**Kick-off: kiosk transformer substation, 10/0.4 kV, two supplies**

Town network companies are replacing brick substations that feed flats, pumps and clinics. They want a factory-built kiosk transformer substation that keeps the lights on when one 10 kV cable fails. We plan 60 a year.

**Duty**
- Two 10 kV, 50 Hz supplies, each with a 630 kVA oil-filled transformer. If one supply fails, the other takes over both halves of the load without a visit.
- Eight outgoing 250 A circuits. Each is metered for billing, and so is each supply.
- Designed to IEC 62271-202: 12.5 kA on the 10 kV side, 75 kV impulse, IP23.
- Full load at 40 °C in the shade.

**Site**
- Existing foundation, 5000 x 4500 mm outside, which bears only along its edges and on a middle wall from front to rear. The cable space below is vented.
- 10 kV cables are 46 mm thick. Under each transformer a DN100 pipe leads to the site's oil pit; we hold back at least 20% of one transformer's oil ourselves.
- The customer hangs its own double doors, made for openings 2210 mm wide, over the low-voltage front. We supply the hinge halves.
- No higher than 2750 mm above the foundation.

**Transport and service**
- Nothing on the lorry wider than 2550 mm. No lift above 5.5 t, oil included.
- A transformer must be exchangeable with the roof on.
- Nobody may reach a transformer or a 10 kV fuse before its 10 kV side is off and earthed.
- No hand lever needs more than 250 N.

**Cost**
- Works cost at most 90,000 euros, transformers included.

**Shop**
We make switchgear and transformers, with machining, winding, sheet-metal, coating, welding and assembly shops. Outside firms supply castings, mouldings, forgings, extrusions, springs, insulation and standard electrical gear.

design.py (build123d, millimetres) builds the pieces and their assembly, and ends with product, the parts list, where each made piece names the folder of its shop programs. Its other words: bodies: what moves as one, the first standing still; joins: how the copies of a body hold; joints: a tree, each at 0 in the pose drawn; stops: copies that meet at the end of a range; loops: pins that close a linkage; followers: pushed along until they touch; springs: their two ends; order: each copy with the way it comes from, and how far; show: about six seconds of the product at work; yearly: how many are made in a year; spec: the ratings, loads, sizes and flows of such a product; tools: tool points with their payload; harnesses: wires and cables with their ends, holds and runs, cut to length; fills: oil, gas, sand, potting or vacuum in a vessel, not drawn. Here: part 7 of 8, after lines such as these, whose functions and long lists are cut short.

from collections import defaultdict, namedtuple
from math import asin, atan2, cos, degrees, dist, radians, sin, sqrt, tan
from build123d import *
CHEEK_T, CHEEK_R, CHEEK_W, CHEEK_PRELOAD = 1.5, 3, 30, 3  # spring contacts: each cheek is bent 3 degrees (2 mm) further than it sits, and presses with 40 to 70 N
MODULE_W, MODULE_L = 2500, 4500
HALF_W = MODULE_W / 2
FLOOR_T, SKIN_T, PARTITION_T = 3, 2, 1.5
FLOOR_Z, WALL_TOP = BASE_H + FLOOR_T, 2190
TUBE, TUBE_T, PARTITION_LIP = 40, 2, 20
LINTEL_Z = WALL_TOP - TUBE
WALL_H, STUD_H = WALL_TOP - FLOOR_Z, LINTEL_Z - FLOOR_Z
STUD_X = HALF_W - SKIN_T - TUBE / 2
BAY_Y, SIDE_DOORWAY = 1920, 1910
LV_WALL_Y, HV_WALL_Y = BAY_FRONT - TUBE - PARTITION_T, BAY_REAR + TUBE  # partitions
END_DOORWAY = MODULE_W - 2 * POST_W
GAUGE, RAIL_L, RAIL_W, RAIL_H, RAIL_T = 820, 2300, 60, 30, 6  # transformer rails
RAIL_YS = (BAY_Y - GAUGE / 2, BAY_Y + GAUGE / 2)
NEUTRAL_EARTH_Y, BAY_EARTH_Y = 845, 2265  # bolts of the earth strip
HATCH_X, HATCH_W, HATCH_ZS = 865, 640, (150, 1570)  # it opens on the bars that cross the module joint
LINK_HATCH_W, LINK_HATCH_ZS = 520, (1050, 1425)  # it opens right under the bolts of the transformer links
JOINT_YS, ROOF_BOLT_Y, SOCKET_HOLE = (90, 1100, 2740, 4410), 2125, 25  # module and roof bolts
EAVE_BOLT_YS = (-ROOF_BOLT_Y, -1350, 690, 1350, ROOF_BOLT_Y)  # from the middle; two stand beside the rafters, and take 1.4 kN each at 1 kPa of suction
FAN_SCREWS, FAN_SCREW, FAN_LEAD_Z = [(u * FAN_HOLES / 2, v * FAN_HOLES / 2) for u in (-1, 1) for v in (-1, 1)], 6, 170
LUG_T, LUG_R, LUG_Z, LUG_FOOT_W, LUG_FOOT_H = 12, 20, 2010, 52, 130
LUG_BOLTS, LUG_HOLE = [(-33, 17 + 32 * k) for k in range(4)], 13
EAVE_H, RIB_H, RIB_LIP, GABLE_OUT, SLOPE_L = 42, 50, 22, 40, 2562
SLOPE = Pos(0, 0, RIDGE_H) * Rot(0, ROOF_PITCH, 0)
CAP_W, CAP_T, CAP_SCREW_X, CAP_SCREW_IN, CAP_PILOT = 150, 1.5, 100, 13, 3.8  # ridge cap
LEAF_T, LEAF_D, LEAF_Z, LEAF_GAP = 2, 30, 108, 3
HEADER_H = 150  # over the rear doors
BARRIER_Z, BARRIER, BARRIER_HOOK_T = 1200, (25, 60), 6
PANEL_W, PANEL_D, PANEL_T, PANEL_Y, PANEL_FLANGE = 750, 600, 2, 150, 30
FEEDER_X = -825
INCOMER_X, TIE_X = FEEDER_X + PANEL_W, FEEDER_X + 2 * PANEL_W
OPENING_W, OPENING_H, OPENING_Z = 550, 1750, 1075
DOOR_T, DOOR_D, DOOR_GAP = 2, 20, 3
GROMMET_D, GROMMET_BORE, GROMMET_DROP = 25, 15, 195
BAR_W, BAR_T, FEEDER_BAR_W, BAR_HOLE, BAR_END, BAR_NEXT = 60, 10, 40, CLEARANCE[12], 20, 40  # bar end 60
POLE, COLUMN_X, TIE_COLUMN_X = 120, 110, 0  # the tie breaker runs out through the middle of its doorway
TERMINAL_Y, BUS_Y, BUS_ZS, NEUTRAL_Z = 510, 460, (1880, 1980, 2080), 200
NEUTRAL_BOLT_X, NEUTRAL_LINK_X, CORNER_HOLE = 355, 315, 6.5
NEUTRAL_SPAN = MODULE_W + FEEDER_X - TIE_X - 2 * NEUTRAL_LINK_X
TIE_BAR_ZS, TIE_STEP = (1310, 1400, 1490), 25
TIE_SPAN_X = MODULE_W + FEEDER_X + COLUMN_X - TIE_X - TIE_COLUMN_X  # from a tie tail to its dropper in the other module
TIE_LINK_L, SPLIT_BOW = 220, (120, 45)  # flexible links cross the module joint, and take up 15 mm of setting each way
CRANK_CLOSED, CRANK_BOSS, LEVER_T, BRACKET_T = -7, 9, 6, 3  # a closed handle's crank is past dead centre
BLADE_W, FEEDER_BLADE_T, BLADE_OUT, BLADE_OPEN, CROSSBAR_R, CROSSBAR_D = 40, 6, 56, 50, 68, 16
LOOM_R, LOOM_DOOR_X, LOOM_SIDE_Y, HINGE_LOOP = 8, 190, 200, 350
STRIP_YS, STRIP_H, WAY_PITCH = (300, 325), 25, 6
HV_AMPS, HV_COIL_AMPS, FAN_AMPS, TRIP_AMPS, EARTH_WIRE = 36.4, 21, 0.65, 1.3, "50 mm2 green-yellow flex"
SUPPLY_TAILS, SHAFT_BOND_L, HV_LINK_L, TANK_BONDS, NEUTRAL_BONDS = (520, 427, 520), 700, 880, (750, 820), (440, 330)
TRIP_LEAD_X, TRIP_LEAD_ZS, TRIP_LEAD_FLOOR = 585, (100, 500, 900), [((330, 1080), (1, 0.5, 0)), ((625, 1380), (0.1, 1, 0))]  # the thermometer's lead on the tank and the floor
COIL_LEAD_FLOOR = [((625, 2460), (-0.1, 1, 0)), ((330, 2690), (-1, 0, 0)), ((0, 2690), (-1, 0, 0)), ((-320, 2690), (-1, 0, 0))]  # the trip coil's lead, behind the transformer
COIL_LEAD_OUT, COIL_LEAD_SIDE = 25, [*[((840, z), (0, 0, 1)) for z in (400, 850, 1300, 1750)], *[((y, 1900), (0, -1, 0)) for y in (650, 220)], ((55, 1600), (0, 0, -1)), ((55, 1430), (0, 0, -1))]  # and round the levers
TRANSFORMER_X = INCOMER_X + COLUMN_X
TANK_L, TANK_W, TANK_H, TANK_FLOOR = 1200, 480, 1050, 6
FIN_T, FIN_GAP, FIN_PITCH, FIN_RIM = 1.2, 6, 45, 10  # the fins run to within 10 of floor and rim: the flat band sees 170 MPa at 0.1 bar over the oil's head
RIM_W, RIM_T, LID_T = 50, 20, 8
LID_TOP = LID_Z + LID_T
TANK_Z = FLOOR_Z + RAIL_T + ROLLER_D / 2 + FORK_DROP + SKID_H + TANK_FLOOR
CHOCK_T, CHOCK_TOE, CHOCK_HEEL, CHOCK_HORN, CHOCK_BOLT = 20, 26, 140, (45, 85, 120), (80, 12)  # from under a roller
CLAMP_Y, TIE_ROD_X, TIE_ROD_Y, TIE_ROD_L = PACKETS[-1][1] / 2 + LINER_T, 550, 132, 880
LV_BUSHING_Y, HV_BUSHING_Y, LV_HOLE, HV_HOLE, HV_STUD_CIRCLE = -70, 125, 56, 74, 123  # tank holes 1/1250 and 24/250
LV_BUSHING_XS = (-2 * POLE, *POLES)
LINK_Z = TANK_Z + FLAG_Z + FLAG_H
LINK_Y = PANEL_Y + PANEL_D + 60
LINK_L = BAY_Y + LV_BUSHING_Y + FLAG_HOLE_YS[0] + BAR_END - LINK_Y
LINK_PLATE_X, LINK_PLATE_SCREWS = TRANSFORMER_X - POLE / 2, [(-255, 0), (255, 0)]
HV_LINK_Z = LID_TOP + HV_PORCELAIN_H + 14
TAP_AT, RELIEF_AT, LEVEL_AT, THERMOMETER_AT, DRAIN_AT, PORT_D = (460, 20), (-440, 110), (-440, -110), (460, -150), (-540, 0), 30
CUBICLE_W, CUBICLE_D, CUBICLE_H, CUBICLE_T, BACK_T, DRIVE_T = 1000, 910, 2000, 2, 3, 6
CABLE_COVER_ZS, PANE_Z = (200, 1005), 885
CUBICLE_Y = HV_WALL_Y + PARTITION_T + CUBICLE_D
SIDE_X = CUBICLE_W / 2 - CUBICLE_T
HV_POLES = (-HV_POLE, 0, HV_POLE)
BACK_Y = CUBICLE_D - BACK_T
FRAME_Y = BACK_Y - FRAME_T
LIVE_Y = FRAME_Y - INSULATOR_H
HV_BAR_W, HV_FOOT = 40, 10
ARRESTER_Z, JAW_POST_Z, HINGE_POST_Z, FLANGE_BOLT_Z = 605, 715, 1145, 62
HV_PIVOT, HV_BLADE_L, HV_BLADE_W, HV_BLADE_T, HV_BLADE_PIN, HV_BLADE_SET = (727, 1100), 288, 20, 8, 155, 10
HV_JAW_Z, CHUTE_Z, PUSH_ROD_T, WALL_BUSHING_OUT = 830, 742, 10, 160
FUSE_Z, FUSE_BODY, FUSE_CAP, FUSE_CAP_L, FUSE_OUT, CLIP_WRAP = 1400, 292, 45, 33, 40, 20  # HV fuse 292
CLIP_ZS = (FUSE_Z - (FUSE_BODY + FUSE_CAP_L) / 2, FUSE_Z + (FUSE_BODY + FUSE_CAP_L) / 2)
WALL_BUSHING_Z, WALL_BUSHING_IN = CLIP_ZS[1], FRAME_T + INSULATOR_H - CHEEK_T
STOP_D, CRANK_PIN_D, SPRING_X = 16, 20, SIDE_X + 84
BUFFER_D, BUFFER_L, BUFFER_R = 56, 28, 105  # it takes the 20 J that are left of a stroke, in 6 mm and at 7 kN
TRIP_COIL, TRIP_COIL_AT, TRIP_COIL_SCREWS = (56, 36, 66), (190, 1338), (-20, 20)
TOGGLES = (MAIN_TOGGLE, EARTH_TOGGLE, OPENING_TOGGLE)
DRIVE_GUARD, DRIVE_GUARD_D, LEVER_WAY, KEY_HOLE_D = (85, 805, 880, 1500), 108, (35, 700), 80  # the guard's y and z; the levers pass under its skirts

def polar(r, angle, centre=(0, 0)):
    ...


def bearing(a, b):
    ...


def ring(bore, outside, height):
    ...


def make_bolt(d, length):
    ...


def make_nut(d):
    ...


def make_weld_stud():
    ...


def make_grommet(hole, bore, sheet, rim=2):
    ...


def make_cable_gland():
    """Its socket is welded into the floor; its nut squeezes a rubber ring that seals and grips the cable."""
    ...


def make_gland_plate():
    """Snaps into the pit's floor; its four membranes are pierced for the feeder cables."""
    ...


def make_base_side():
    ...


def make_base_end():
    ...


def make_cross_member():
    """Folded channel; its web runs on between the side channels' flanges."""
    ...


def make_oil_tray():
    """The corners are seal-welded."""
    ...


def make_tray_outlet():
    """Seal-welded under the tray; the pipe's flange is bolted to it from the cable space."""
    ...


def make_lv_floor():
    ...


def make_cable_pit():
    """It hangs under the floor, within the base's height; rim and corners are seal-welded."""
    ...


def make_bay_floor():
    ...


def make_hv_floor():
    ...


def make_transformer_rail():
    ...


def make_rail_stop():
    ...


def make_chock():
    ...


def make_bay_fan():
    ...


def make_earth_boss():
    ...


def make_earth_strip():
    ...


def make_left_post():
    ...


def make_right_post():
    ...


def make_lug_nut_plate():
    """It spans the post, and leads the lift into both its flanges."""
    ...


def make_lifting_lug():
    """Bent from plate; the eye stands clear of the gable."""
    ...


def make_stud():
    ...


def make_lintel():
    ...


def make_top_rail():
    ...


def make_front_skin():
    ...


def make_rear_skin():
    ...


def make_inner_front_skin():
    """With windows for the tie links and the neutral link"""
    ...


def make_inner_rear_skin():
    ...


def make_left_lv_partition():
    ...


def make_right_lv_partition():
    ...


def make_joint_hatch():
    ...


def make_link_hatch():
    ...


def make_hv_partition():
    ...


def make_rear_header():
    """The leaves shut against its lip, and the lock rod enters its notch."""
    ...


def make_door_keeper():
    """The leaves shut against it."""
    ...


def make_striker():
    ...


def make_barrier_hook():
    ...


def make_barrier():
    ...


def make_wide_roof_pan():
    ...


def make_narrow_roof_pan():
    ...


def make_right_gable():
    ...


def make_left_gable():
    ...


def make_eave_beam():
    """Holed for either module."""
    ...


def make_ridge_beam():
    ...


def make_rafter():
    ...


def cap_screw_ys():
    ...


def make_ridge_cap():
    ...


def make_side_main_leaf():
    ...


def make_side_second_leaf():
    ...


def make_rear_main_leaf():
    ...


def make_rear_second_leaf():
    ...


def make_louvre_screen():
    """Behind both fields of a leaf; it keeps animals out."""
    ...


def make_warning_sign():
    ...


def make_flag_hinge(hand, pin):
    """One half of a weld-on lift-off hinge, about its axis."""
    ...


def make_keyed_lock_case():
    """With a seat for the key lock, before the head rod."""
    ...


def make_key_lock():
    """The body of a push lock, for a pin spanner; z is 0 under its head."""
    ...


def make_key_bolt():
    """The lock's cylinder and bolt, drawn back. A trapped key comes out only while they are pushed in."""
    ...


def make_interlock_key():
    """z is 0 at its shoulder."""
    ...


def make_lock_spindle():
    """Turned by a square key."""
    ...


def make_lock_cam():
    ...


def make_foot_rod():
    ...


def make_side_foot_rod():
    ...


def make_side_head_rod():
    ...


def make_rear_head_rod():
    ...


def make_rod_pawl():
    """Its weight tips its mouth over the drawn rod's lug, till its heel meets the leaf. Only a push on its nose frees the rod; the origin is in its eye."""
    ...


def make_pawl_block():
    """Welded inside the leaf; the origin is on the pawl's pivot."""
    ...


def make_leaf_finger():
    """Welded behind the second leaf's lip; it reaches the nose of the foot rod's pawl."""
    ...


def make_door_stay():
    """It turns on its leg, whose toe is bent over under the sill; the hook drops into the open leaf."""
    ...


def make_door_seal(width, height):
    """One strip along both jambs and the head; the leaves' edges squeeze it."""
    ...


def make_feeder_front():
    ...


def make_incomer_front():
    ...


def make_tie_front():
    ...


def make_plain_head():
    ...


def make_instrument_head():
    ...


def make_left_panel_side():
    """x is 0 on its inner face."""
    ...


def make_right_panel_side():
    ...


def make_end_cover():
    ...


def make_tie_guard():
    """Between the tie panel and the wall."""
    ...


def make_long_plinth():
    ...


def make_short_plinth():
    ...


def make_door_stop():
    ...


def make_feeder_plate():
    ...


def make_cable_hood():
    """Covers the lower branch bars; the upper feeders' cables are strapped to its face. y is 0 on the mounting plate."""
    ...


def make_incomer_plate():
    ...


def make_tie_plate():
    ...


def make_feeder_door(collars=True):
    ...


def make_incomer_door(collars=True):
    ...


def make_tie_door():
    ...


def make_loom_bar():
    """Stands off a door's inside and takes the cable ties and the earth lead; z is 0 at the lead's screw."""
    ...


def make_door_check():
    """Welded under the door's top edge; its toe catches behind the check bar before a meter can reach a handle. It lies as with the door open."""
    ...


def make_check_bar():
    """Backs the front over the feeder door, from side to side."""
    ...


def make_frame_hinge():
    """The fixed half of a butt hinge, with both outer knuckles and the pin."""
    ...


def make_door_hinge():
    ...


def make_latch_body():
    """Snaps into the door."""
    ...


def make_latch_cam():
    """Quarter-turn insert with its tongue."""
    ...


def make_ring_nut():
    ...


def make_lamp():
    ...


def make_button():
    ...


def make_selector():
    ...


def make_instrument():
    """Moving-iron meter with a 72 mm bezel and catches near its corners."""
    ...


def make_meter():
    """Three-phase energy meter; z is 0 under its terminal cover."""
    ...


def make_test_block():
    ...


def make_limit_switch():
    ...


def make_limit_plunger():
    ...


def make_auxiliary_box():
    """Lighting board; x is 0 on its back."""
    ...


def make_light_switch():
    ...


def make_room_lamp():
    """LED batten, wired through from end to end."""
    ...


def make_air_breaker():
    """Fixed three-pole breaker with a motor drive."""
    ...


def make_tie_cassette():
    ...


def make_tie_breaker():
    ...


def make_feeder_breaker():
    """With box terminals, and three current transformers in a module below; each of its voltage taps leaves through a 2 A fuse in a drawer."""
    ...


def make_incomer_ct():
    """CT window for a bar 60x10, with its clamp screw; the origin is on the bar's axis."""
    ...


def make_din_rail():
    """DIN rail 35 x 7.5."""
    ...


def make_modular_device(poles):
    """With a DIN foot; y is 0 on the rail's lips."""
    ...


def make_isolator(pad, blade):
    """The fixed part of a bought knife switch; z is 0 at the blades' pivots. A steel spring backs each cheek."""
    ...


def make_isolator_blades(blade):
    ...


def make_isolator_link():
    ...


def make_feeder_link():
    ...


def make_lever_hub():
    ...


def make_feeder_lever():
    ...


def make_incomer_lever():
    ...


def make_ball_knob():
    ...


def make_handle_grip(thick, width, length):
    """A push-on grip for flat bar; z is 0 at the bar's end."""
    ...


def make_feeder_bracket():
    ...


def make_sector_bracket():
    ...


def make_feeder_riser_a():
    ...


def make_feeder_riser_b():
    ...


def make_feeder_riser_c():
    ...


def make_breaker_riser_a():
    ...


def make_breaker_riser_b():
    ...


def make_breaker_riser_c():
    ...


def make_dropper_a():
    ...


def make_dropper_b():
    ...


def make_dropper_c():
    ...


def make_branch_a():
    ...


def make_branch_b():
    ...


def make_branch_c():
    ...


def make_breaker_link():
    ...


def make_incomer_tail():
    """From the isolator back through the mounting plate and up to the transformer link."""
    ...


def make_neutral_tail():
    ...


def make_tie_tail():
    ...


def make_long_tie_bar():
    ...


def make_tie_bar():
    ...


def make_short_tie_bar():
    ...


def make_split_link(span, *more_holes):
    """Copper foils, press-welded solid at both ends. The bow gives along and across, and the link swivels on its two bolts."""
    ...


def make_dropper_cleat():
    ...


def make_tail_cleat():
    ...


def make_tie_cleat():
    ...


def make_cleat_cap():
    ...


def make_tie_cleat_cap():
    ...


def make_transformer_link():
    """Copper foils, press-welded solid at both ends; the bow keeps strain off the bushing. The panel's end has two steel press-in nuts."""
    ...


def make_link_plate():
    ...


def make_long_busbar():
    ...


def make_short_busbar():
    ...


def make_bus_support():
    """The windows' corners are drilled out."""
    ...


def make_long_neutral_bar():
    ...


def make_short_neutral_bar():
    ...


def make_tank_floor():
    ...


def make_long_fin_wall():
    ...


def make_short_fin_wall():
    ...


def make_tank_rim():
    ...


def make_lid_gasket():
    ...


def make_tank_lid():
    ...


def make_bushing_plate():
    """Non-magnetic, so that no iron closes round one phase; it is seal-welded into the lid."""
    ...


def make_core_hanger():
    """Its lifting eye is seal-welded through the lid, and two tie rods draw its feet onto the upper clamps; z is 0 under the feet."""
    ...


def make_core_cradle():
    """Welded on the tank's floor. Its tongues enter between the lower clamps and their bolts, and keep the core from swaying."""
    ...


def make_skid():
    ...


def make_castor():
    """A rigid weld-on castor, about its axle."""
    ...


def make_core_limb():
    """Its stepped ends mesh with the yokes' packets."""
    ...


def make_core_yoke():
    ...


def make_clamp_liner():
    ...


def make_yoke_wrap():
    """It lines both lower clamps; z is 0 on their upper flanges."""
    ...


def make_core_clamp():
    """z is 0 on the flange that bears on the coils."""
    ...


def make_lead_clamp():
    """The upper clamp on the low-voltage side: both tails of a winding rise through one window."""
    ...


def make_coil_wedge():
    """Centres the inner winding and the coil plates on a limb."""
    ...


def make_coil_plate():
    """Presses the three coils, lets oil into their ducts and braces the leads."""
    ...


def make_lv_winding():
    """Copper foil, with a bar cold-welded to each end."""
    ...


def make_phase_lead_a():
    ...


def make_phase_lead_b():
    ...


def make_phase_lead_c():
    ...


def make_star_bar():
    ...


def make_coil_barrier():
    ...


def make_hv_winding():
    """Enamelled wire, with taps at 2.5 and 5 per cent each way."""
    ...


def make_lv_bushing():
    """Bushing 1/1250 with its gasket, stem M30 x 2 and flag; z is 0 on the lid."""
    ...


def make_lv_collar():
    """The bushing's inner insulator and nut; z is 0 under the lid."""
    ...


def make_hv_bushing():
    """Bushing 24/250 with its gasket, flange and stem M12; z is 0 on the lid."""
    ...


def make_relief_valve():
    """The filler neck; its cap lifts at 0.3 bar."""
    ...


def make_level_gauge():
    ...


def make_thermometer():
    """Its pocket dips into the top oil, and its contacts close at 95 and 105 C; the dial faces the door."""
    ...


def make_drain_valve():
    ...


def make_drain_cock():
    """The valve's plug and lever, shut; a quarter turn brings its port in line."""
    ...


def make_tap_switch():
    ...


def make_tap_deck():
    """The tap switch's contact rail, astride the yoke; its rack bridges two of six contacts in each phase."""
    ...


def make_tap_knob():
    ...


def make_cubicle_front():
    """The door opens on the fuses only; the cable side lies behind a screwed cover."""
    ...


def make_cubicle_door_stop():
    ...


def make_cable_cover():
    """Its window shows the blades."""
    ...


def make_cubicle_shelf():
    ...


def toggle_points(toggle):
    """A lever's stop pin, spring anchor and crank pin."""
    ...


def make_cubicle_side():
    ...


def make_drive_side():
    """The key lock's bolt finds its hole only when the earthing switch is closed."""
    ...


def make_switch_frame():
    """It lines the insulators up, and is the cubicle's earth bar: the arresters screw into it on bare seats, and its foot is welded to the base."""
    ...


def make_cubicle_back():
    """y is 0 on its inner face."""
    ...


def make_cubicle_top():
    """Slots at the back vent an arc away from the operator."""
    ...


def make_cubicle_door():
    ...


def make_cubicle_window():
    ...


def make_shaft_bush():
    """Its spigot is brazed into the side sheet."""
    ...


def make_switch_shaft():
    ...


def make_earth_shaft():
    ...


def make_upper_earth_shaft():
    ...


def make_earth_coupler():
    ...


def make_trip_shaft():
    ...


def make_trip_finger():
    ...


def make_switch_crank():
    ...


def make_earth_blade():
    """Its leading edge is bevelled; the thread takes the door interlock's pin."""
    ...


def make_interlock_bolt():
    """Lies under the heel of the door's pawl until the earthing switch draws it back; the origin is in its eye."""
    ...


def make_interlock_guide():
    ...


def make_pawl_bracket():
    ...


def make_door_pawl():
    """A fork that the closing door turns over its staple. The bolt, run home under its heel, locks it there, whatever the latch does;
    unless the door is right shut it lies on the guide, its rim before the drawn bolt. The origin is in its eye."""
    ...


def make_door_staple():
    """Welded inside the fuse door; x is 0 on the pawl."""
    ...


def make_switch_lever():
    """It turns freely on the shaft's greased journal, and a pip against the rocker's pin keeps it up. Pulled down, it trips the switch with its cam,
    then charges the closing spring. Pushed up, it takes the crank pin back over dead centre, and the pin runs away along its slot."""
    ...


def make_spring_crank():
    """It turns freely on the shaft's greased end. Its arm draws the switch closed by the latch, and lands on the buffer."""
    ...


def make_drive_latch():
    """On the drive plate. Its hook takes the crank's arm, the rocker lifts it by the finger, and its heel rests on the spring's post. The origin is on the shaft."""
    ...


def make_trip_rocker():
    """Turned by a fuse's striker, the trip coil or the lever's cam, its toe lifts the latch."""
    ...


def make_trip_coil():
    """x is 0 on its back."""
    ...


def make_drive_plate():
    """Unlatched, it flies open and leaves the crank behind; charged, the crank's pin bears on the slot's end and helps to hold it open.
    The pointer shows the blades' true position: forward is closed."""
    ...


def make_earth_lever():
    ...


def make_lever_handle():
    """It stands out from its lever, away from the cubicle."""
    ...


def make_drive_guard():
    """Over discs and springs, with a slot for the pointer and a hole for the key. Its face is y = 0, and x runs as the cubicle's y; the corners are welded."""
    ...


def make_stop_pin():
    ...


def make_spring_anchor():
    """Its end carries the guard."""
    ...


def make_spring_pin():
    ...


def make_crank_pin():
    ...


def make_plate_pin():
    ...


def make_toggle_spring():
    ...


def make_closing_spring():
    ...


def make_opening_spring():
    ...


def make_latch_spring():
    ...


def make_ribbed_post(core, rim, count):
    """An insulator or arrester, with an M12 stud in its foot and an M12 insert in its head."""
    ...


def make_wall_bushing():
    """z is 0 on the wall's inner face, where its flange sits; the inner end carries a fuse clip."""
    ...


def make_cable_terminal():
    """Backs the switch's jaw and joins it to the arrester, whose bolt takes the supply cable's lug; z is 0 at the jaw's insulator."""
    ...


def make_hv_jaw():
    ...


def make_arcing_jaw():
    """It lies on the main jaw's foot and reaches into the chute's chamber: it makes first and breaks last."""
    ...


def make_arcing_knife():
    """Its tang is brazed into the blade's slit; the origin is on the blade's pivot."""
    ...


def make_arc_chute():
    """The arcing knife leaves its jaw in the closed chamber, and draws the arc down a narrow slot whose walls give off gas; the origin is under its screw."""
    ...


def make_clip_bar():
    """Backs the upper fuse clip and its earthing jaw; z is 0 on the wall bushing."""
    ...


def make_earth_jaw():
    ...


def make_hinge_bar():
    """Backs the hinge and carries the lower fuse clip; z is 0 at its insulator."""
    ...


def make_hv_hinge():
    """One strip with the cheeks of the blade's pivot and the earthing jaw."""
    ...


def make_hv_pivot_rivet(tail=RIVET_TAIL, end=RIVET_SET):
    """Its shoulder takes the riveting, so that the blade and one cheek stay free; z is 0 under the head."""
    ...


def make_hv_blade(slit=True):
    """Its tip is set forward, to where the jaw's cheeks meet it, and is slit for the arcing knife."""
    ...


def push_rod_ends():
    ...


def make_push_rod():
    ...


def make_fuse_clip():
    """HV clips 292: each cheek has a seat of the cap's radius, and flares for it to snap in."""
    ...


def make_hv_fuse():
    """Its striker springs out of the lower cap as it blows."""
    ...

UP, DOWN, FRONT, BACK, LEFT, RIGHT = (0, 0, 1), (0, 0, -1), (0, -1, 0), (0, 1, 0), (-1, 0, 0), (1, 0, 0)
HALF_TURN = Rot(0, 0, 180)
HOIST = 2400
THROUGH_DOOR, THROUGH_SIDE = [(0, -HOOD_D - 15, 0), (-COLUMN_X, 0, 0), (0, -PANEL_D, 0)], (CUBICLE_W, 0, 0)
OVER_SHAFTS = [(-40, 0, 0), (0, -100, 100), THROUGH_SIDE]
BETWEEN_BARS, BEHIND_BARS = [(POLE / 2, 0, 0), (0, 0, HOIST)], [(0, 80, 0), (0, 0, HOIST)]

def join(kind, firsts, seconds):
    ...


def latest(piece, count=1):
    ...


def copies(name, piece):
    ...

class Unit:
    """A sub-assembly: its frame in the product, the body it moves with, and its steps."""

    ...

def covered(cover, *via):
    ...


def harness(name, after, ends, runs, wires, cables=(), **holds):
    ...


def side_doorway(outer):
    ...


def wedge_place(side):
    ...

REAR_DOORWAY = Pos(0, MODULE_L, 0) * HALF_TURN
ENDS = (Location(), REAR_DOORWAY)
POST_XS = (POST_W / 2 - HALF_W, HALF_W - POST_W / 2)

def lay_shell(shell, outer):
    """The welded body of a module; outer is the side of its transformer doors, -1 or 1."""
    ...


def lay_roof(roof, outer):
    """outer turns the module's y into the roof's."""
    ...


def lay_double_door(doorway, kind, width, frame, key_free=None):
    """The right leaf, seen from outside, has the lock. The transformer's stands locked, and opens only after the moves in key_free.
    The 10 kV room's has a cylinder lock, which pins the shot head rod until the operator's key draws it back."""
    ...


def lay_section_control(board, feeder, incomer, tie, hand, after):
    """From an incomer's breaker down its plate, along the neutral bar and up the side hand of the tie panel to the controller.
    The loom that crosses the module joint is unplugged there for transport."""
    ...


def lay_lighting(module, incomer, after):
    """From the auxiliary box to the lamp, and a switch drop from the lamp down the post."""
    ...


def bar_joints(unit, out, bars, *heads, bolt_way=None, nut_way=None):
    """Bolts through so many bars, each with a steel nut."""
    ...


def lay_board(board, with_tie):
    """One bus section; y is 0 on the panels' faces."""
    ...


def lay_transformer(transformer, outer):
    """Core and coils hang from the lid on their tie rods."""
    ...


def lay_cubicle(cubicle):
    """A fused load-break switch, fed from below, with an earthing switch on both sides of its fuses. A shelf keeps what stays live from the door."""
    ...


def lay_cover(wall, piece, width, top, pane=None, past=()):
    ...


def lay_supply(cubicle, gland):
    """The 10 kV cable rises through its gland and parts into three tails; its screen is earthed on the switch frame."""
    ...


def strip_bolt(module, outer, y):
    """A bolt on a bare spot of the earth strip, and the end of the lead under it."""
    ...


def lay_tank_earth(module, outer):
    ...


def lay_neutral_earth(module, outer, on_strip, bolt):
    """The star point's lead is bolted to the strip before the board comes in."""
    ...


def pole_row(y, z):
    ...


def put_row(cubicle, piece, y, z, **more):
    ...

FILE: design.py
def lay_fuse_side(cubicle):
    face, blades = LIVE_Y - HV_FOOT, [cubicle.within(f"blade {phase}", moves=True) for phase in "ABC"]
    cubicle.screw("Post insulator", FRONT, *pole_row(FRAME_Y, HINGE_POST_Z))
    cubicle.screw("Wall bushing", FRONT, *pole_row(BACK_Y, WALL_BUSHING_Z), travel=250)
    cubicle.screw("Bolt M8x16", BACK, *pole_row(CUBICLE_D, WALL_BUSHING_Z - FLANGE_BOLT_Z), *pole_row(CUBICLE_D, WALL_BUSHING_Z + FLANGE_BOLT_Z))
    put_row(cubicle, "Hinge bar", LIVE_Y, HINGE_POST_Z)
    for x, phase, blade in zip(HV_POLES, "ABC", blades):
        pole = cubicle.aside(f"pole {phase}")
        hinge = pole.put("HV hinge", Pos(x, face, HINGE_POST_Z))
        knife = pole.onto(blade)
        knife.put("Arcing knife", Pos(x, *HV_PIVOT), way=DOWN, solder=knife.put("HV blade", Pos(x, *HV_PIVOT), way=FRONT))
        pole.screw("HV pivot rivet", RIGHT, (x + HV_BLADE_T / 2 + CHEEK_T, *HV_PIVOT), stake=hinge)
        cubicle.fit(pole, path=[(0, -90, 50), (0, 0, 250), THROUGH_SIDE])
    cubicle.screw("Bar bolt M12x35", FRONT, *pole_row(face - CHEEK_T, HINGE_POST_Z))
    put_row(cubicle, "Clip bar", face + CHEEK_T, WALL_BUSHING_Z)
    put_row(cubicle, "Earth jaw", face + CHEEK_T, WALL_BUSHING_Z)
    for z, bolt in zip(CLIP_ZS, ("Bolt M8x12", "Bolt M8x25")):
        put_row(cubicle, "Fuse clip", face, z)
        cubicle.screw(bolt, FRONT, *pole_row(face - CHEEK_T, z), travel=100)
    fuses = put_row(cubicle, "HV fuse", face - FUSE_OUT, FUSE_Z)
    join("snap", fuses * 2, latest("Fuse clip", 6))
    return blades


def lay_push_rods(cubicle, main, blades):
    (crank, pin), shaft = push_rod_ends(), cubicle.onto(main)
    for x, phase, blade in zip(HV_POLES, "ABC", blades):
        rod, rod_x = cubicle.within(f"rod {phase}", moves=True), x - HV_BLADE_T / 2 - PUSH_ROD_T - 0.2
        rod.put("Push rod", Pos(rod_x + 0.1, *crank) * Rot(bearing(crank, pin), 0, 0), path=[(0, *polar(250, bearing(pin, crank))), (0, 0, 80), THROUGH_SIDE])
        blade.screw("Shoulder screw 8x10", LEFT, (rod_x, *pin))
        shaft.screw("Shoulder screw 8x10", LEFT, (rod_x, *crank), path=OVER_SHAFTS)
        cubicle.joint(blade, (x, *HV_PIVOT), LEFT)
        cubicle.joint(rod, (rod_x, *crank), RIGHT, on=main)
        cubicle.loop(rod, blade, (rod_x, *pin), RIGHT)


def lay_hv_links(module):
    """Flexible cables from the transformer's bushings to the wall bushings."""
    stems = [(TRANSFORMER_X + x, BAY_Y + HV_BUSHING_Y, TANK_Z + HV_LINK_Z) for x in HV_POLES]
    walls = [(x, CUBICLE_Y - BACK_Y - WALL_BUSHING_OUT, WALL_BUSHING_Z) for x, *_ in stems]
    module.screw("Nut M12", UP, *stems)
    for phase, stem, wall, bushing, bolt in zip("ABC", stems, walls, latest("HV bushing", 3), module.screw("Bar bolt M12x25", FRONT, *walls)):
        ends, name = {"stem": module.end(bushing, "ring M12", stem, BACK, UP), "wall": module.end(bolt, "ring M12", wall, UP, FRONT)}, f"{module.name} HV link {phase}"
        harness(name, bolt, ends, [covered("red shrink", "stem", HV_LINK_L, "wall")], [[name, "stem.1", "wall.1", "50 mm2 red", HV_AMPS]])


def lay_trip_coil_lead(module, cubicle, floor, after):
    """From the thermometer's second contact down the tank's back, along the floor and round the cubicle's levers. The guard goes on after it."""
    tank, (x, y), wall = module.within("tank", Pos(TRANSFORMER_X, BAY_Y, TANK_Z)), THERMOMETER_AT, TANK_W / 2 + FIN_T + LOOM_R
    holds = {"lid": tank.tape(*latest("Tank lid"), (TRIP_LEAD_X, 0, LID_TOP + LOOM_R), BACK),
             "rim": tank.tape(*latest("Tank rim"), (TRIP_LEAD_X, TANK_W / 2 + RIM_W + LOOM_R, TANK_H + RIM_T / 2), DOWN),
             **{f"tank {z}": tank.tape(latest("Long fin wall", 2)[0], (TRIP_LEAD_X, wall, z), DOWN) for z in TRIP_LEAD_ZS[::-1]},
             **{f"floor {k}": module.tape(floor, (*spot, FLOOR_Z + LOOM_R), along) for k, (spot, along) in enumerate(COIL_LEAD_FLOOR)},
             "partition": {"by": after, **module.fork((TRANSFORMER_X - SIDE_X - COIL_LEAD_OUT, HV_WALL_Y, FAN_LEAD_Z), BACK)},
             **{f"side {k}": cubicle.tape(*latest("Drive side"), (SIDE_X + LOOM_R, *spot), along) for k, (spot, along) in enumerate(COIL_LEAD_SIDE)}}
    ends = {"thermometer": tank.end(*latest("Thermometer"), "ferrule", (x, y + 8, LID_TOP + 28), BACK, UP, pitch=WAY_PITCH),
            "coil": cubicle.end(*latest("Trip coil"), "ferrule", (SIDE_X + 2 * LOOM_R, TRIP_COIL_AT[0] - TRIP_COIL[1] / 2, TRIP_COIL_AT[1] + 12), FRONT, UP, pitch=WAY_PITCH)}
    first, *rest = holds
    round_eye, over_rim = tank.point(TIE_ROD_X, y + 65, LID_TOP + 2 * LOOM_R), tank.point(TRIP_LEAD_X, TANK_W / 2, LID_TOP + 45)
    rest.insert(rest.index("floor 0"), module.point(TRANSFORMER_X + TRIP_LEAD_X, RAIL_YS[1], FLOOR_Z + 75))
    wires = [[net, f"thermometer.{k}", f"coil.{k}", f"1.5 mm2 {colour} flex", TRIP_AMPS] for k, (net, colour) in enumerate(((f"{cubicle.name} trip", "white"), ("N", "blue")), 1)]
    harness(f"{cubicle.name} trip coil", after, ends, [covered("conduit 10", "thermometer", round_eye, first, over_rim, *rest, "coil")], wires, **holds)


def lay_drive_guard(cubicle):
    cubicle.put("Drive guard", Pos(SIDE_X + DRIVE_GUARD_D + CUBICLE_T, sum(DRIVE_GUARD[:2]) / 2, 0) * Rot(0, 0, 90), way=RIGHT, travel=150)
    cubicle.screw("Bolt M8x12", RIGHT, *[(SIDE_X + DRIVE_GUARD_D + CUBICLE_T, *toggle_points(toggle)[1]) for toggle in TOGGLES])


def lay_power(module, outer, floors, rails):
    cubicle = module.aside("HV", Pos(TRANSFORMER_X, CUBICLE_Y, 0) * HALF_TURN)
    feet, key_free = lay_cubicle(cubicle)
    join("weld", feet, floors[2:] * len(feet))
    module.fit(cubicle, path=[(0, WALL_BUSHING_OUT + 20, 0), (0, 0, HOIST)])
    lay_supply(cubicle, f"Cable gland-{1 + (outer > 0)}")
    lay_cover(module.onto(cubicle), "Cable cover", OPENING_W, CABLE_COVER_ZS[1], "Cubicle window")
    transformer = module.aside("transformer", Pos(TRANSFORMER_X, BAY_Y, TANK_Z))
    join("rests", lay_transformer(transformer, outer), rails * 2)
    module.fit(transformer, path=[(outer * CHOCK_TOE, 0, 0), (0, 0, HOIST)])
    chock = module.within("chock", wedge_place(outer))
    chock.put("Chock", Location(), path=[(450, 0, 0), (0, 0, HOIST)])
    chock.screw("Bolt M10x30", FRONT, (CHOCK_BOLT[0], -RAIL_W / 2, CHOCK_BOLT[1]))
    module.put("Link plate", Pos(LINK_PLATE_X, LV_WALL_Y + PARTITION_T, LINK_Z + BAR_T / 2), way=BACK)
    module.screw("Bolt M8x12", FRONT, *[(LINK_PLATE_X + x, LV_WALL_Y, LINK_Z + BAR_T / 2 + z) for x, z in LINK_PLATE_SCREWS])
    xs = [TRANSFORMER_X + x for x in LV_BUSHING_XS]
    module.put("Transformer link", *[Pos(x, LINK_Y, LINK_Z) for x in xs], path=[(0, 160, 0), (0, 0, 800)])
    module.screw("Bar bolt M12x35", DOWN, *[(x, LINK_Y + BAR_END + dy, LINK_Z - BAR_T) for x in xs for dy in (0, BAR_NEXT)], path=[(0, 0, -130), (0, 250, 0), *BETWEEN_BARS])
    lay_cover(module.within("", Pos(LINK_PLATE_X, LV_WALL_Y + PARTITION_T, 0) * HALF_TURN), "Link hatch", LINK_HATCH_W, LINK_HATCH_ZS[1], past=[(LINK_HATCH_W + 80, 0, 0)])
    module.screw("Bar bolt M12x25", UP, *[(x, LINK_Y + LINK_L - BAR_END - dy, LINK_Z + BAR_T) for x in xs for dy in (0, BAR_NEXT)])
    lay_hv_links(module)
    lay_trip_coil_lead(module, cubicle, floors[1], *module.screw("Partition grommet", FRONT, (TRANSFORMER_X - SIDE_X - COIL_LEAD_OUT, HV_WALL_Y, FAN_LEAD_Z)))
    lay_drive_guard(module.onto(cubicle))
    return key_free


def lay_outside(module, outer, frames, hooks, key_free):
    doorway = module.within("bay", side_doorway(outer))
    lay_double_door(doorway, "Side", SIDE_DOORWAY, frames[0], key_free)
    doorway.put("Barrier", Pos(0, LEAF_D + 27.5 + BARRIER[0] / 2, BARRIER_Z), path=[(0, 0, 100), (0, 100, 0), (0, 0, HOIST)], rests=hooks)
    roof = module.aside("roof", Pos(-outer * HALF_W, MODULE_L / 2, WALL_TOP) * Rot(0, 0, 90 - 90 * outer))
    lay_roof(roof, outer)
    module.fit(roof, travel=400)
    for y in EAVE_BOLT_YS:
        sides = (-1, 1) if abs(y) == ROOF_BOLT_Y else (outer,)
        from_rear = [(0, 0, -340), (-outer * 300, 0, 0), (0, MODULE_L / 2, 0)] if 0 < y < ROOF_BOLT_Y else None
        module.screw("Bolt M10x16", DOWN, *[(s * STUD_X, MODULE_L / 2 + y, WALL_TOP - TUBE_T) for s in sides], travel=100 if y < 0 else 340, path=from_rear)
    for frame in ENDS:
        end = module.within("end", frame)
        end.put("Lifting lug", *[Pos(x, 0, LUG_Z) for x in POST_XS], way=FRONT)
        end.screw("Bolt M12x30", FRONT, *[(x + dx, -LUG_T, LUG_Z + z) for x in POST_XS for dx, z in LUG_BOLTS], travel=200)
    lay_double_door(module.within("rear", REAR_DOORWAY), "Rear", END_DOORWAY, frames[1])


def lay_tie_links(tie):
    """They come off for transport, and go on through the hatches once the modules are set."""
    first, face = TIE_COLUMN_X + (TIE_SPAN_X - TIE_LINK_L) / 2, TIE_STEP + BAR_T
    tie.put("Tie link", *[Pos(first, face, z) for z in TIE_BAR_ZS], path=[(0, 25, 0), (-400, 0, 0), (0, 0, 1200)])
    for x in (first, first + TIE_LINK_L):
        bar_joints(tie, BACK, 2, *[(x, face + BAR_T, z) for z in TIE_BAR_ZS], bolt_way=BEHIND_BARS, nut_way=[(0, -20, 0), (0, 0, HOIST)])


def lay_substation():
    site, modules = Unit(""), []
    for name, outer in (("left", -1), ("right", 1)):
        module = site.within(name, Pos(outer * HALF_W, 0, 0))
        shell = module.aside("shell")
        modules.append((module, outer, *lay_shell(shell, outer)))
        module.fit(shell, (outer, 0, 0), 300)
    grip = SKIN_T + TUBE
    site.screw("Bolt M12x100", LEFT, *[(-grip, y, LINTEL_Z + TUBE / 2) for y in JOINT_YS], travel=120)
    site.screw("Nut M12", RIGHT, *[(grip, y, LINTEL_Z + TUBE / 2) for y in JOINT_YS])
    tie = site.within("tie", Pos(TIE_X - HALF_W, PANEL_Y + PANEL_D + BAR_T, 0))
    sections = {}
    for module, outer, floors, *_ in modules:
        board, on_strip = module.aside("LV", Pos(0, PANEL_Y, 0)), strip_bolt(module, outer, NEUTRAL_EARTH_Y)
        plinths, panels = lay_board(board, outer < 0)
        sections[outer] = [board, *panels]
        join("weld", plinths, floors[:1] * 2)
        module.fit(board)
        if outer < 0:
            tie.put("Neutral link", Pos(NEUTRAL_LINK_X, 0, NEUTRAL_Z), path=[(400, 0, 0), (0, -200, 0), (0, 0, HOIST)])
        shift = (outer > 0) * (MODULE_W + FEEDER_X - TIE_X)
        neutral_bolt, = bar_joints(tie, BACK, 2, (shift - outer * NEUTRAL_LINK_X, BAR_T, NEUTRAL_Z), bolt_way=[(0, 80, 0), (-outer * 35, 0, 0), (0, 0, HOIST)])
        lay_neutral_earth(module, outer, on_strip, neutral_bolt)
    lay_tie_links(tie)
    lay_lighting(modules[1][0], sections[1][2], neutral_bolt)
    for module, outer, floors, rails, frames, hooks in modules:
        key_free = lay_power(module, outer, floors, rails)
        lay_section_control(*sections[outer][:3], sections[-1][3], outer, lay_tank_earth(module, outer))
        lay_cover(module.within("", Pos(-outer * HATCH_X, LV_WALL_Y + PARTITION_T, 0) * HALF_TURN), "Joint hatch", HATCH_W, HATCH_ZS[1])
        lay_outside(module, outer, frames, hooks, key_free)
    ridge = site.within("ridge", Pos(0, MODULE_L / 2, WALL_TOP))
    ridge.put("Ridge cap", Location())
    for side in (-1, 1):
        ridge.within("slope", Rot(0, 0, 90 - 90 * side) * SLOPE).screw("Roofing screw", UP, *[(CAP_SCREW_X, side * y, RIB_H + CAP_T) for y in cap_screw_ys()])
    return site.steps


ORDER = lay_substation()

if __name__ == "__main__":
    assembly = Compound(children=[
        *copies("Base side", make_base_side()),  # Base side
        *copies("Base end", make_base_end()),  # Base end
        *copies("Cross member", make_cross_member()),  # Cross member
        *copies("Oil tray", make_oil_tray()),  # Oil tray
        *copies("Tray outlet", make_tray_outlet()),  # Tray outlet
        *copies("LV floor", make_lv_floor()),  # LV floor

        *copies("Cable pit", make_cable_pit()),  # Cable pit
        *copies("Bay floor", make_bay_floor()),  # Bay floor
        *copies("HV floor", make_hv_floor()),  # HV floor
        *copies("Transformer rail", make_transformer_rail()),  # Transformer rail
        *copies("Chock", make_chock()),  # Chock
        *copies("Rail stop", make_rail_stop()),  # Rail stop
        *copies("Earth boss", make_earth_boss()),  # Earth boss
        *copies("Striker", make_striker()),  # Striker
        *copies("Earth strip", make_earth_strip()),  # Earth strip
        *copies("Left post", make_left_post()),  # Left post
        *copies("Right post", make_right_post()),  # Right post
        *copies("Lug nut plate", make_lug_nut_plate()),  # Lug nut plate
        *copies("Stud", make_stud()),  # Stud
        *copies("Lintel", make_lintel()),  # Lintel
        *copies("Top rail", make_top_rail()),  # Top rail
        *copies("Front skin", make_front_skin()),  # Front skin
        *copies("Rear skin", make_rear_skin()),  # Rear skin
        *copies("Inner front skin", make_inner_front_skin()),  # Inner front skin
        *copies("Inner rear skin", make_inner_rear_skin()),  # Inner rear skin
        *copies("Left LV partition", make_left_lv_partition()),  # Left LV partition
        *copies("Right LV partition", make_right_lv_partition()),  # Right LV partition
        *copies("Joint hatch", make_joint_hatch()),  # Joint hatch
        *copies("Link hatch", make_link_hatch()),  # Link hatch
        *copies("HV partition", make_hv_partition()),  # HV partition
        *copies("Rear header", make_rear_header()),  # Rear header
        *copies("Door keeper", make_door_keeper()),  # Door keeper
        *copies("Barrier hook", make_barrier_hook()),  # Barrier hook
        *copies("Barrier", make_barrier()),  # Barrier
        *copies("Lifting lug", make_lifting_lug()),  # Lifting lug
        *copies("Wide roof pan", make_wide_roof_pan()),  # Wide roof pan
        *copies("Narrow roof pan", make_narrow_roof_pan()),  # Narrow roof pan
        *copies("Right gable", make_right_gable()),  # Right gable
        *copies("Left gable", make_left_gable()),  # Left gable
        *copies("Eave beam", make_eave_beam()),  # Eave beam
        *copies("Ridge beam", make_ridge_beam()),  # Ridge beam
        *copies("Rafter", make_rafter()),  # Rafter
        *copies("Ridge cap", make_ridge_cap()),  # Ridge cap
        *copies("Door stay", make_door_stay()),  # Door stay
        *copies("Side main leaf", make_side_main_leaf()),  # Side main leaf
        *copies("Side second leaf", make_side_second_leaf()),  # Side second leaf
        *copies("Rear main leaf", make_rear_main_leaf()),  # Rear main leaf
        *copies("Rear second leaf", make_rear_second_leaf()),  # Rear second leaf
        *copies("Warning sign", make_warning_sign()),  # Warning sign
        *copies("Keyed lock case", make_keyed_lock_case()),  # Keyed lock case
        *copies("Lock spindle", make_lock_spindle()),  # Lock spindle
        *copies("Lock cam", make_lock_cam()),  # Lock cam
        *copies("Foot rod", make_foot_rod()),  # Foot rod
        *copies("Side foot rod", make_side_foot_rod()),  # Side foot rod
        *copies("Side head rod", make_side_head_rod()),  # Side head rod
        *copies("Rear head rod", make_rear_head_rod()),  # Rear head rod
        *copies("Rod pawl", make_rod_pawl()),  # Rod pawl
        *copies("Pawl block", make_pawl_block()),  # Pawl block
        *copies("Leaf finger", make_leaf_finger()),  # Leaf finger
        *copies("Tank floor", make_tank_floor()),  # Tank floor
        *copies("Tank rim", make_tank_rim()),  # Tank rim
        *copies("Tank lid", make_tank_lid()),  # Tank lid
        *copies("Core hanger", make_core_hanger()),  # Core hanger
        *copies("Core cradle", make_core_cradle()),  # Core cradle
        *copies("Bushing plate", make_bushing_plate()),  # Bushing plate
        *copies("Skid", make_skid()),  # Skid
        *copies("Long fin wall", make_long_fin_wall()),  # Long fin wall
        *copies("Short fin wall", make_short_fin_wall()),  # Short fin wall
        *copies("Lid gasket", make_lid_gasket()),  # Lid gasket
        *copies("Core limb", make_core_limb()),  # Core limb
        *copies("Core yoke", make_core_yoke()),  # Core yoke
        *copies("Core clamp", make_core_clamp()),  # Core clamp
        *copies("Clamp liner", make_clamp_liner()),  # Clamp liner
        *copies("Yoke wrap", make_yoke_wrap()),  # Yoke wrap
        *copies("Coil plate", make_coil_plate()),  # Coil plate
        *copies("Coil wedge", make_coil_wedge()),  # Coil wedge
        *copies("Lead clamp", make_lead_clamp()),  # Lead clamp
        *copies("Phase lead A", make_phase_lead_a()),  # Phase lead A
        *copies("Phase lead B", make_phase_lead_b()),  # Phase lead B
        *copies("Phase lead C", make_phase_lead_c()),  # Phase lead C
        *copies("Star bar", make_star_bar()),  # Star bar
        *copies("LV winding", make_lv_winding()),  # LV winding
        *copies("HV winding", make_hv_winding()),  # HV winding
        *copies("Coil barrier", make_coil_barrier()),  # Coil barrier
        *copies("Cubicle front", make_cubicle_front()),  # Cubicle front
        *copies("Cubicle side", make_cubicle_side()),  # Cubicle side
        *copies("Drive side", make_drive_side()),  # Drive side
        *copies("Cubicle back", make_cubicle_back()),  # Cubicle back
        *copies("Cubicle top", make_cubicle_top()),  # Cubicle top
        *copies("Cubicle door", make_cubicle_door()),  # Cubicle door
        *copies("Cubicle door stop", make_cubicle_door_stop()),  # Cubicle door stop
        *copies("Cable cover", make_cable_cover()),  # Cable cover
        *copies("Cubicle shelf", make_cubicle_shelf()),  # Cubicle shelf
        *copies("Switch frame", make_switch_frame()),  # Switch frame
        *copies("Drive guard", make_drive_guard()),  # Drive guard
        *copies("Cubicle window", make_cubicle_window()),  # Cubicle window
        *copies("Stop pin", make_stop_pin()),  # Stop pin
        *copies("Spring anchor", make_spring_anchor()),  # Spring anchor
        *copies("Shaft bush", make_shaft_bush()),  # Shaft bush
        *copies("Switch shaft", make_switch_shaft()),  # Switch shaft
        *copies("Earth shaft", make_earth_shaft()),  # Earth shaft
        *copies("Upper earth shaft", make_upper_earth_shaft()),  # Upper earth shaft
        *copies("Earth coupler", make_earth_coupler()),  # Earth coupler
        *copies("Trip shaft", make_trip_shaft()),  # Trip shaft
        *copies("Trip finger", make_trip_finger()),  # Trip finger
        *copies("Trip rocker", make_trip_rocker()),  # Trip rocker
        *copies("Switch crank", make_switch_crank()),  # Switch crank
        *copies("Switch lever", make_switch_lever()),  # Switch lever
        *copies("Drive plate", make_drive_plate()),  # Drive plate
        *copies("Drive latch", make_drive_latch()),  # Drive latch
        *copies("Spring pin", make_spring_pin()),  # Spring pin
        *copies("Spring crank", make_spring_crank()),  # Spring crank
        *copies("Crank pin", make_crank_pin()),  # Crank pin
        *copies("Plate pin", make_plate_pin()),  # Plate pin
        *copies("Earth lever", make_earth_lever()),  # Earth lever
        *copies("Toggle spring", make_toggle_spring()),  # Toggle spring
        *copies("Closing spring", make_closing_spring()),  # Closing spring
        *copies("Opening spring", make_opening_spring()),  # Opening spring
        *copies("Latch spring", make_latch_spring()),  # Latch spring
        *copies("Earth blade", make_earth_blade()),  # Earth blade
        *copies("Interlock bolt", make_interlock_bolt()),  # Interlock bolt
        *copies("Interlock guide", make_interlock_guide()),  # Interlock guide
        *copies("Pawl bracket", make_pawl_bracket()),  # Pawl bracket
        *copies("Door pawl", make_door_pawl()),  # Door pawl
        *copies("Door staple", make_door_staple()),  # Door staple
        *copies("Cable terminal", make_cable_terminal()),  # Cable terminal
        *copies("HV jaw", make_hv_jaw()),  # HV jaw
        *copies("Arcing jaw", make_arcing_jaw()),  # Arcing jaw
        *copies("Hinge bar", make_hinge_bar()),  # Hinge bar
        *copies("Clip bar", make_clip_bar()),  # Clip bar
        *copies("Earth jaw", make_earth_jaw()),  # Earth jaw
        *copies("HV hinge", make_hv_hinge()),  # HV hinge
        *copies("HV blade", make_hv_blade()),  # HV blade
        *copies("Arcing knife", make_arcing_knife()),  # Arcing knife
        *copies("HV pivot rivet", make_hv_pivot_rivet()),  # HV pivot rivet
        *copies("Arc chute", make_arc_chute()),  # Arc chute
        *copies("Push rod", make_push_rod()),  # Push rod
        *copies("Fuse clip", make_fuse_clip()),  # Fuse clip
        *copies("Feeder riser A", make_feeder_riser_a()),  # Feeder riser A
        *copies("Feeder riser B", make_feeder_riser_b()),  # Feeder riser B
        *copies("Feeder riser C", make_feeder_riser_c()),  # Feeder riser C
        *copies("Breaker riser A", make_breaker_riser_a()),  # Breaker riser A
        *copies("Breaker riser B", make_breaker_riser_b()),  # Breaker riser B
        *copies("Breaker riser C", make_breaker_riser_c()),  # Breaker riser C
        *copies("Dropper A", make_dropper_a()),  # Dropper A
        *copies("Dropper B", make_dropper_b()),  # Dropper B
        *copies("Dropper C", make_dropper_c()),  # Dropper C
        *copies("Branch A", make_branch_a()),  # Branch A
        *copies("Branch B", make_branch_b()),  # Branch B
        *copies("Branch C", make_branch_c()),  # Branch C
        *copies("Breaker link", make_breaker_link()),  # Breaker link
        *copies("Incomer tail", make_incomer_tail()),  # Incomer tail
        *copies("Neutral tail", make_neutral_tail()),  # Neutral tail
        *copies("Tie tail", make_tie_tail()),  # Tie tail
        *copies("Tie bar", make_tie_bar()),  # Tie bar
        *copies("Long tie bar", make_long_tie_bar()),  # Long tie bar
        *copies("Short tie bar", make_short_tie_bar()),  # Short tie bar
        *copies("Long busbar", make_long_busbar()),  # Long busbar
        *copies("Short busbar", make_short_busbar()),  # Short busbar
        *copies("Long neutral bar", make_long_neutral_bar()),  # Long neutral bar
        *copies("Short neutral bar", make_short_neutral_bar()),  # Short neutral bar
        *copies("Feeder front", make_feeder_front()),  # Feeder front
        *copies("Incomer front", make_incomer_front()),  # Incomer front
        *copies("Tie front", make_tie_front()),  # Tie front
        *copies("Plain head", make_plain_head()),  # Plain head
        *copies("Instrument head", make_instrument_head()),  # Instrument head
        *copies("Left panel side", make_left_panel_side()),  # Left panel side
        *copies("Right panel side", make_right_panel_side()),  # Right panel side
        *copies("End cover", make_end_cover()),  # End cover
        *copies("Tie guard", make_tie_guard()),  # Tie guard
        *copies("Door stop", make_door_stop()),  # Door stop
        *copies("Loom bar", make_loom_bar()),  # Loom bar
        *copies("Door check", make_door_check()),  # Door check
        *copies("Check bar", make_check_bar()),  # Check bar
        *copies("Feeder plate", make_feeder_plate()),  # Feeder plate
        *copies("Cable hood", make_cable_hood()),  # Cable hood
        *copies("Incomer plate", make_incomer_plate()),  # Incomer plate
        *copies("Tie plate", make_tie_plate()),  # Tie plate
        *copies("Feeder door", make_feeder_door()),  # Feeder door
        *copies("Incomer door", make_incomer_door()),  # Incomer door
        *copies("Tie door", make_tie_door()),  # Tie door
        *copies("Long plinth", make_long_plinth()),  # Long plinth
        *copies("Short plinth", make_short_plinth()),  # Short plinth
        *copies("Sector bracket", make_sector_bracket()),  # Sector bracket
        *copies("Feeder bracket", make_feeder_bracket()),  # Feeder bracket
        *copies("Bus support", make_bus_support()),  # Bus support
        *copies("Dropper cleat", make_dropper_cleat()),  # Dropper cleat
        *copies("Tail cleat", make_tail_cleat()),  # Tail cleat
        *copies("Tie cleat", make_tie_cleat()),  # Tie cleat
        *copies("Cleat cap", make_cleat_cap()),  # Cleat cap
        *copies("Tie cleat cap", make_tie_cleat_cap()),  # Tie cleat cap
        *copies("Link plate", make_link_plate()),  # Link plate
        *copies("Isolator link", make_isolator_link()),  # Isolator link
        *copies("Feeder link", make_feeder_link()),  # Feeder link
        *copies("Feeder lever", make_feeder_lever()),  # Feeder lever
        *copies("Incomer lever", make_incomer_lever()),  # Incomer lever
        *copies("Lever hub", make_lever_hub()),  # Lever hub
        *copies("Left hinge pin", make_flag_hinge(-1, pin=True)),  # Left hinge pin
        *copies("Left hinge socket", make_flag_hinge(1, pin=False)),  # Left hinge socket
        *copies("Right hinge pin", make_flag_hinge(1, pin=True)),  # Right hinge pin
        *copies("Right hinge socket", make_flag_hinge(-1, pin=False)),  # Right hinge socket
        *copies("Louvre screen", make_louvre_screen()),  # Louvre screen
        *copies("Side door seal", make_door_seal(SIDE_DOORWAY, STUD_H)),  # Side door seal
        *copies("Rear door seal", make_door_seal(END_DOORWAY, STUD_H - HEADER_H)),  # Rear door seal
        *copies("Gland plate", make_gland_plate()),  # Gland plate
        *copies("Cable gland", make_cable_gland()),  # Cable gland
        *copies("Grommet", make_grommet(GROMMET_D, GROMMET_BORE, DOOR_T)),  # Grommet
        *copies("Partition grommet", make_grommet(GROMMET_D, 10, PARTITION_T, rim=3)),  # Partition grommet
        *copies("Bay fan", make_bay_fan()),  # Bay fan
        *copies("Frame hinge", make_frame_hinge()),  # Frame hinge
        *copies("Door hinge", make_door_hinge()),  # Door hinge
        *copies("Latch body", make_latch_body()),  # Latch body
        *copies("Latch cam", make_latch_cam()),  # Latch cam
        *copies("Key lock", make_key_lock()),  # Key lock
        *copies("Key bolt", make_key_bolt()),  # Key bolt
        *copies("Interlock key", make_interlock_key()),  # Interlock key
        *copies("Cylinder lock", make_key_lock()),  # Cylinder lock
        *copies("Cylinder bolt", make_key_bolt()),  # Cylinder bolt
        *copies("Meter", make_meter()),  # Meter
        *copies("Test block", make_test_block()),  # Test block
        *copies("Instrument", make_instrument()),  # Instrument
        *copies("Green lamp", make_lamp()),  # Green lamp
        *copies("Red lamp", make_lamp()),  # Red lamp
        *copies("Amber lamp", make_lamp()),  # Amber lamp
        *copies("Black button", make_button()),  # Black button
        *copies("Red button", make_button()),  # Red button
        *copies("Selector", make_selector()),  # Selector
        *copies("Ring nut", make_ring_nut()),  # Ring nut
        *copies("Limit switch", make_limit_switch()),  # Limit switch
        *copies("Limit plunger", make_limit_plunger()),  # Limit plunger
        *copies("Auxiliary box", make_auxiliary_box()),  # Auxiliary box
        *copies("Light switch", make_light_switch()),  # Light switch
        *copies("Room lamp", make_room_lamp()),  # Room lamp
        *copies("Air breaker", make_air_breaker()),  # Air breaker
        *copies("Tie cassette", make_tie_cassette()),  # Tie cassette
        *copies("Tie breaker", make_tie_breaker()),  # Tie breaker
        *copies("Feeder breaker", make_feeder_breaker()),  # Feeder breaker
        *copies("Incomer CT", make_incomer_ct()),  # Incomer CT
        *copies("DIN rail", make_din_rail()),  # DIN rail
        *copies("Voltage relay", make_modular_device(2)),  # Voltage relay
        *copies("Control breaker", make_modular_device(3)),  # Control breaker
        *copies("Transfer controller", make_modular_device(8)),  # Transfer controller
        *copies("Feeder isolator", make_isolator(FEEDER_BAR_W, FEEDER_BLADE_T)),  # Feeder isolator
        *copies("Feeder blades", make_isolator_blades(FEEDER_BLADE_T)),  # Feeder blades
        *copies("Incomer isolator", make_isolator(BAR_W, BAR_T)),  # Incomer isolator
        *copies("Incomer blades", make_isolator_blades(BAR_T)),  # Incomer blades
        *copies("Transformer link", make_transformer_link()),  # Transformer link
        *copies("Tie link", make_split_link(TIE_LINK_L)),  # Tie link
        *copies("Neutral link", make_split_link(NEUTRAL_SPAN, BAR_NEXT)),  # Neutral link
        *copies("Ball knob", make_ball_knob()),  # Ball knob
        *copies("Long grip", make_handle_grip(LEVER_T, 18, 170)),  # Long grip
        *copies("Castor", make_castor()),  # Castor
        *copies("LV bushing", make_lv_bushing()),  # LV bushing
        *copies("LV collar", make_lv_collar()),  # LV collar
        *copies("Stem nut", make_nut(30)),  # Stem nut
        *copies("HV bushing", make_hv_bushing()),  # HV bushing
        *copies("Relief valve", make_relief_valve()),  # Relief valve
        *copies("Level gauge", make_level_gauge()),  # Level gauge
        *copies("Thermometer", make_thermometer()),  # Thermometer
        *copies("Drain valve", make_drain_valve()),  # Drain valve
        *copies("Drain cock", make_drain_cock()),  # Drain cock
        *copies("Tap switch", make_tap_switch()),  # Tap switch
        *copies("Tap knob", make_tap_knob()),  # Tap knob
        *copies("Tap deck", make_tap_deck()),  # Tap deck
        *copies("Trip coil", make_trip_coil()),  # Trip coil
        *copies("Lever handle", make_lever_handle()),  # Lever handle
        *copies("Buffer", ring(STOP_D + 0.1, BUFFER_D, BUFFER_L)),  # Buffer
        *copies("Post insulator", make_ribbed_post(28, 40, 5)),  # Post insulator
        *copies("Surge arrester", make_ribbed_post(30, 50, 4)),  # Surge arrester
        *copies("Wall bushing", make_wall_bushing()),  # Wall bushing
        *copies("HV fuse", make_hv_fuse()),  # HV fuse
        *copies("Tie rod", make_bolt(16, TIE_ROD_L)),  # Tie rod
        *copies("Weld stud", make_weld_stud()),  # Weld stud
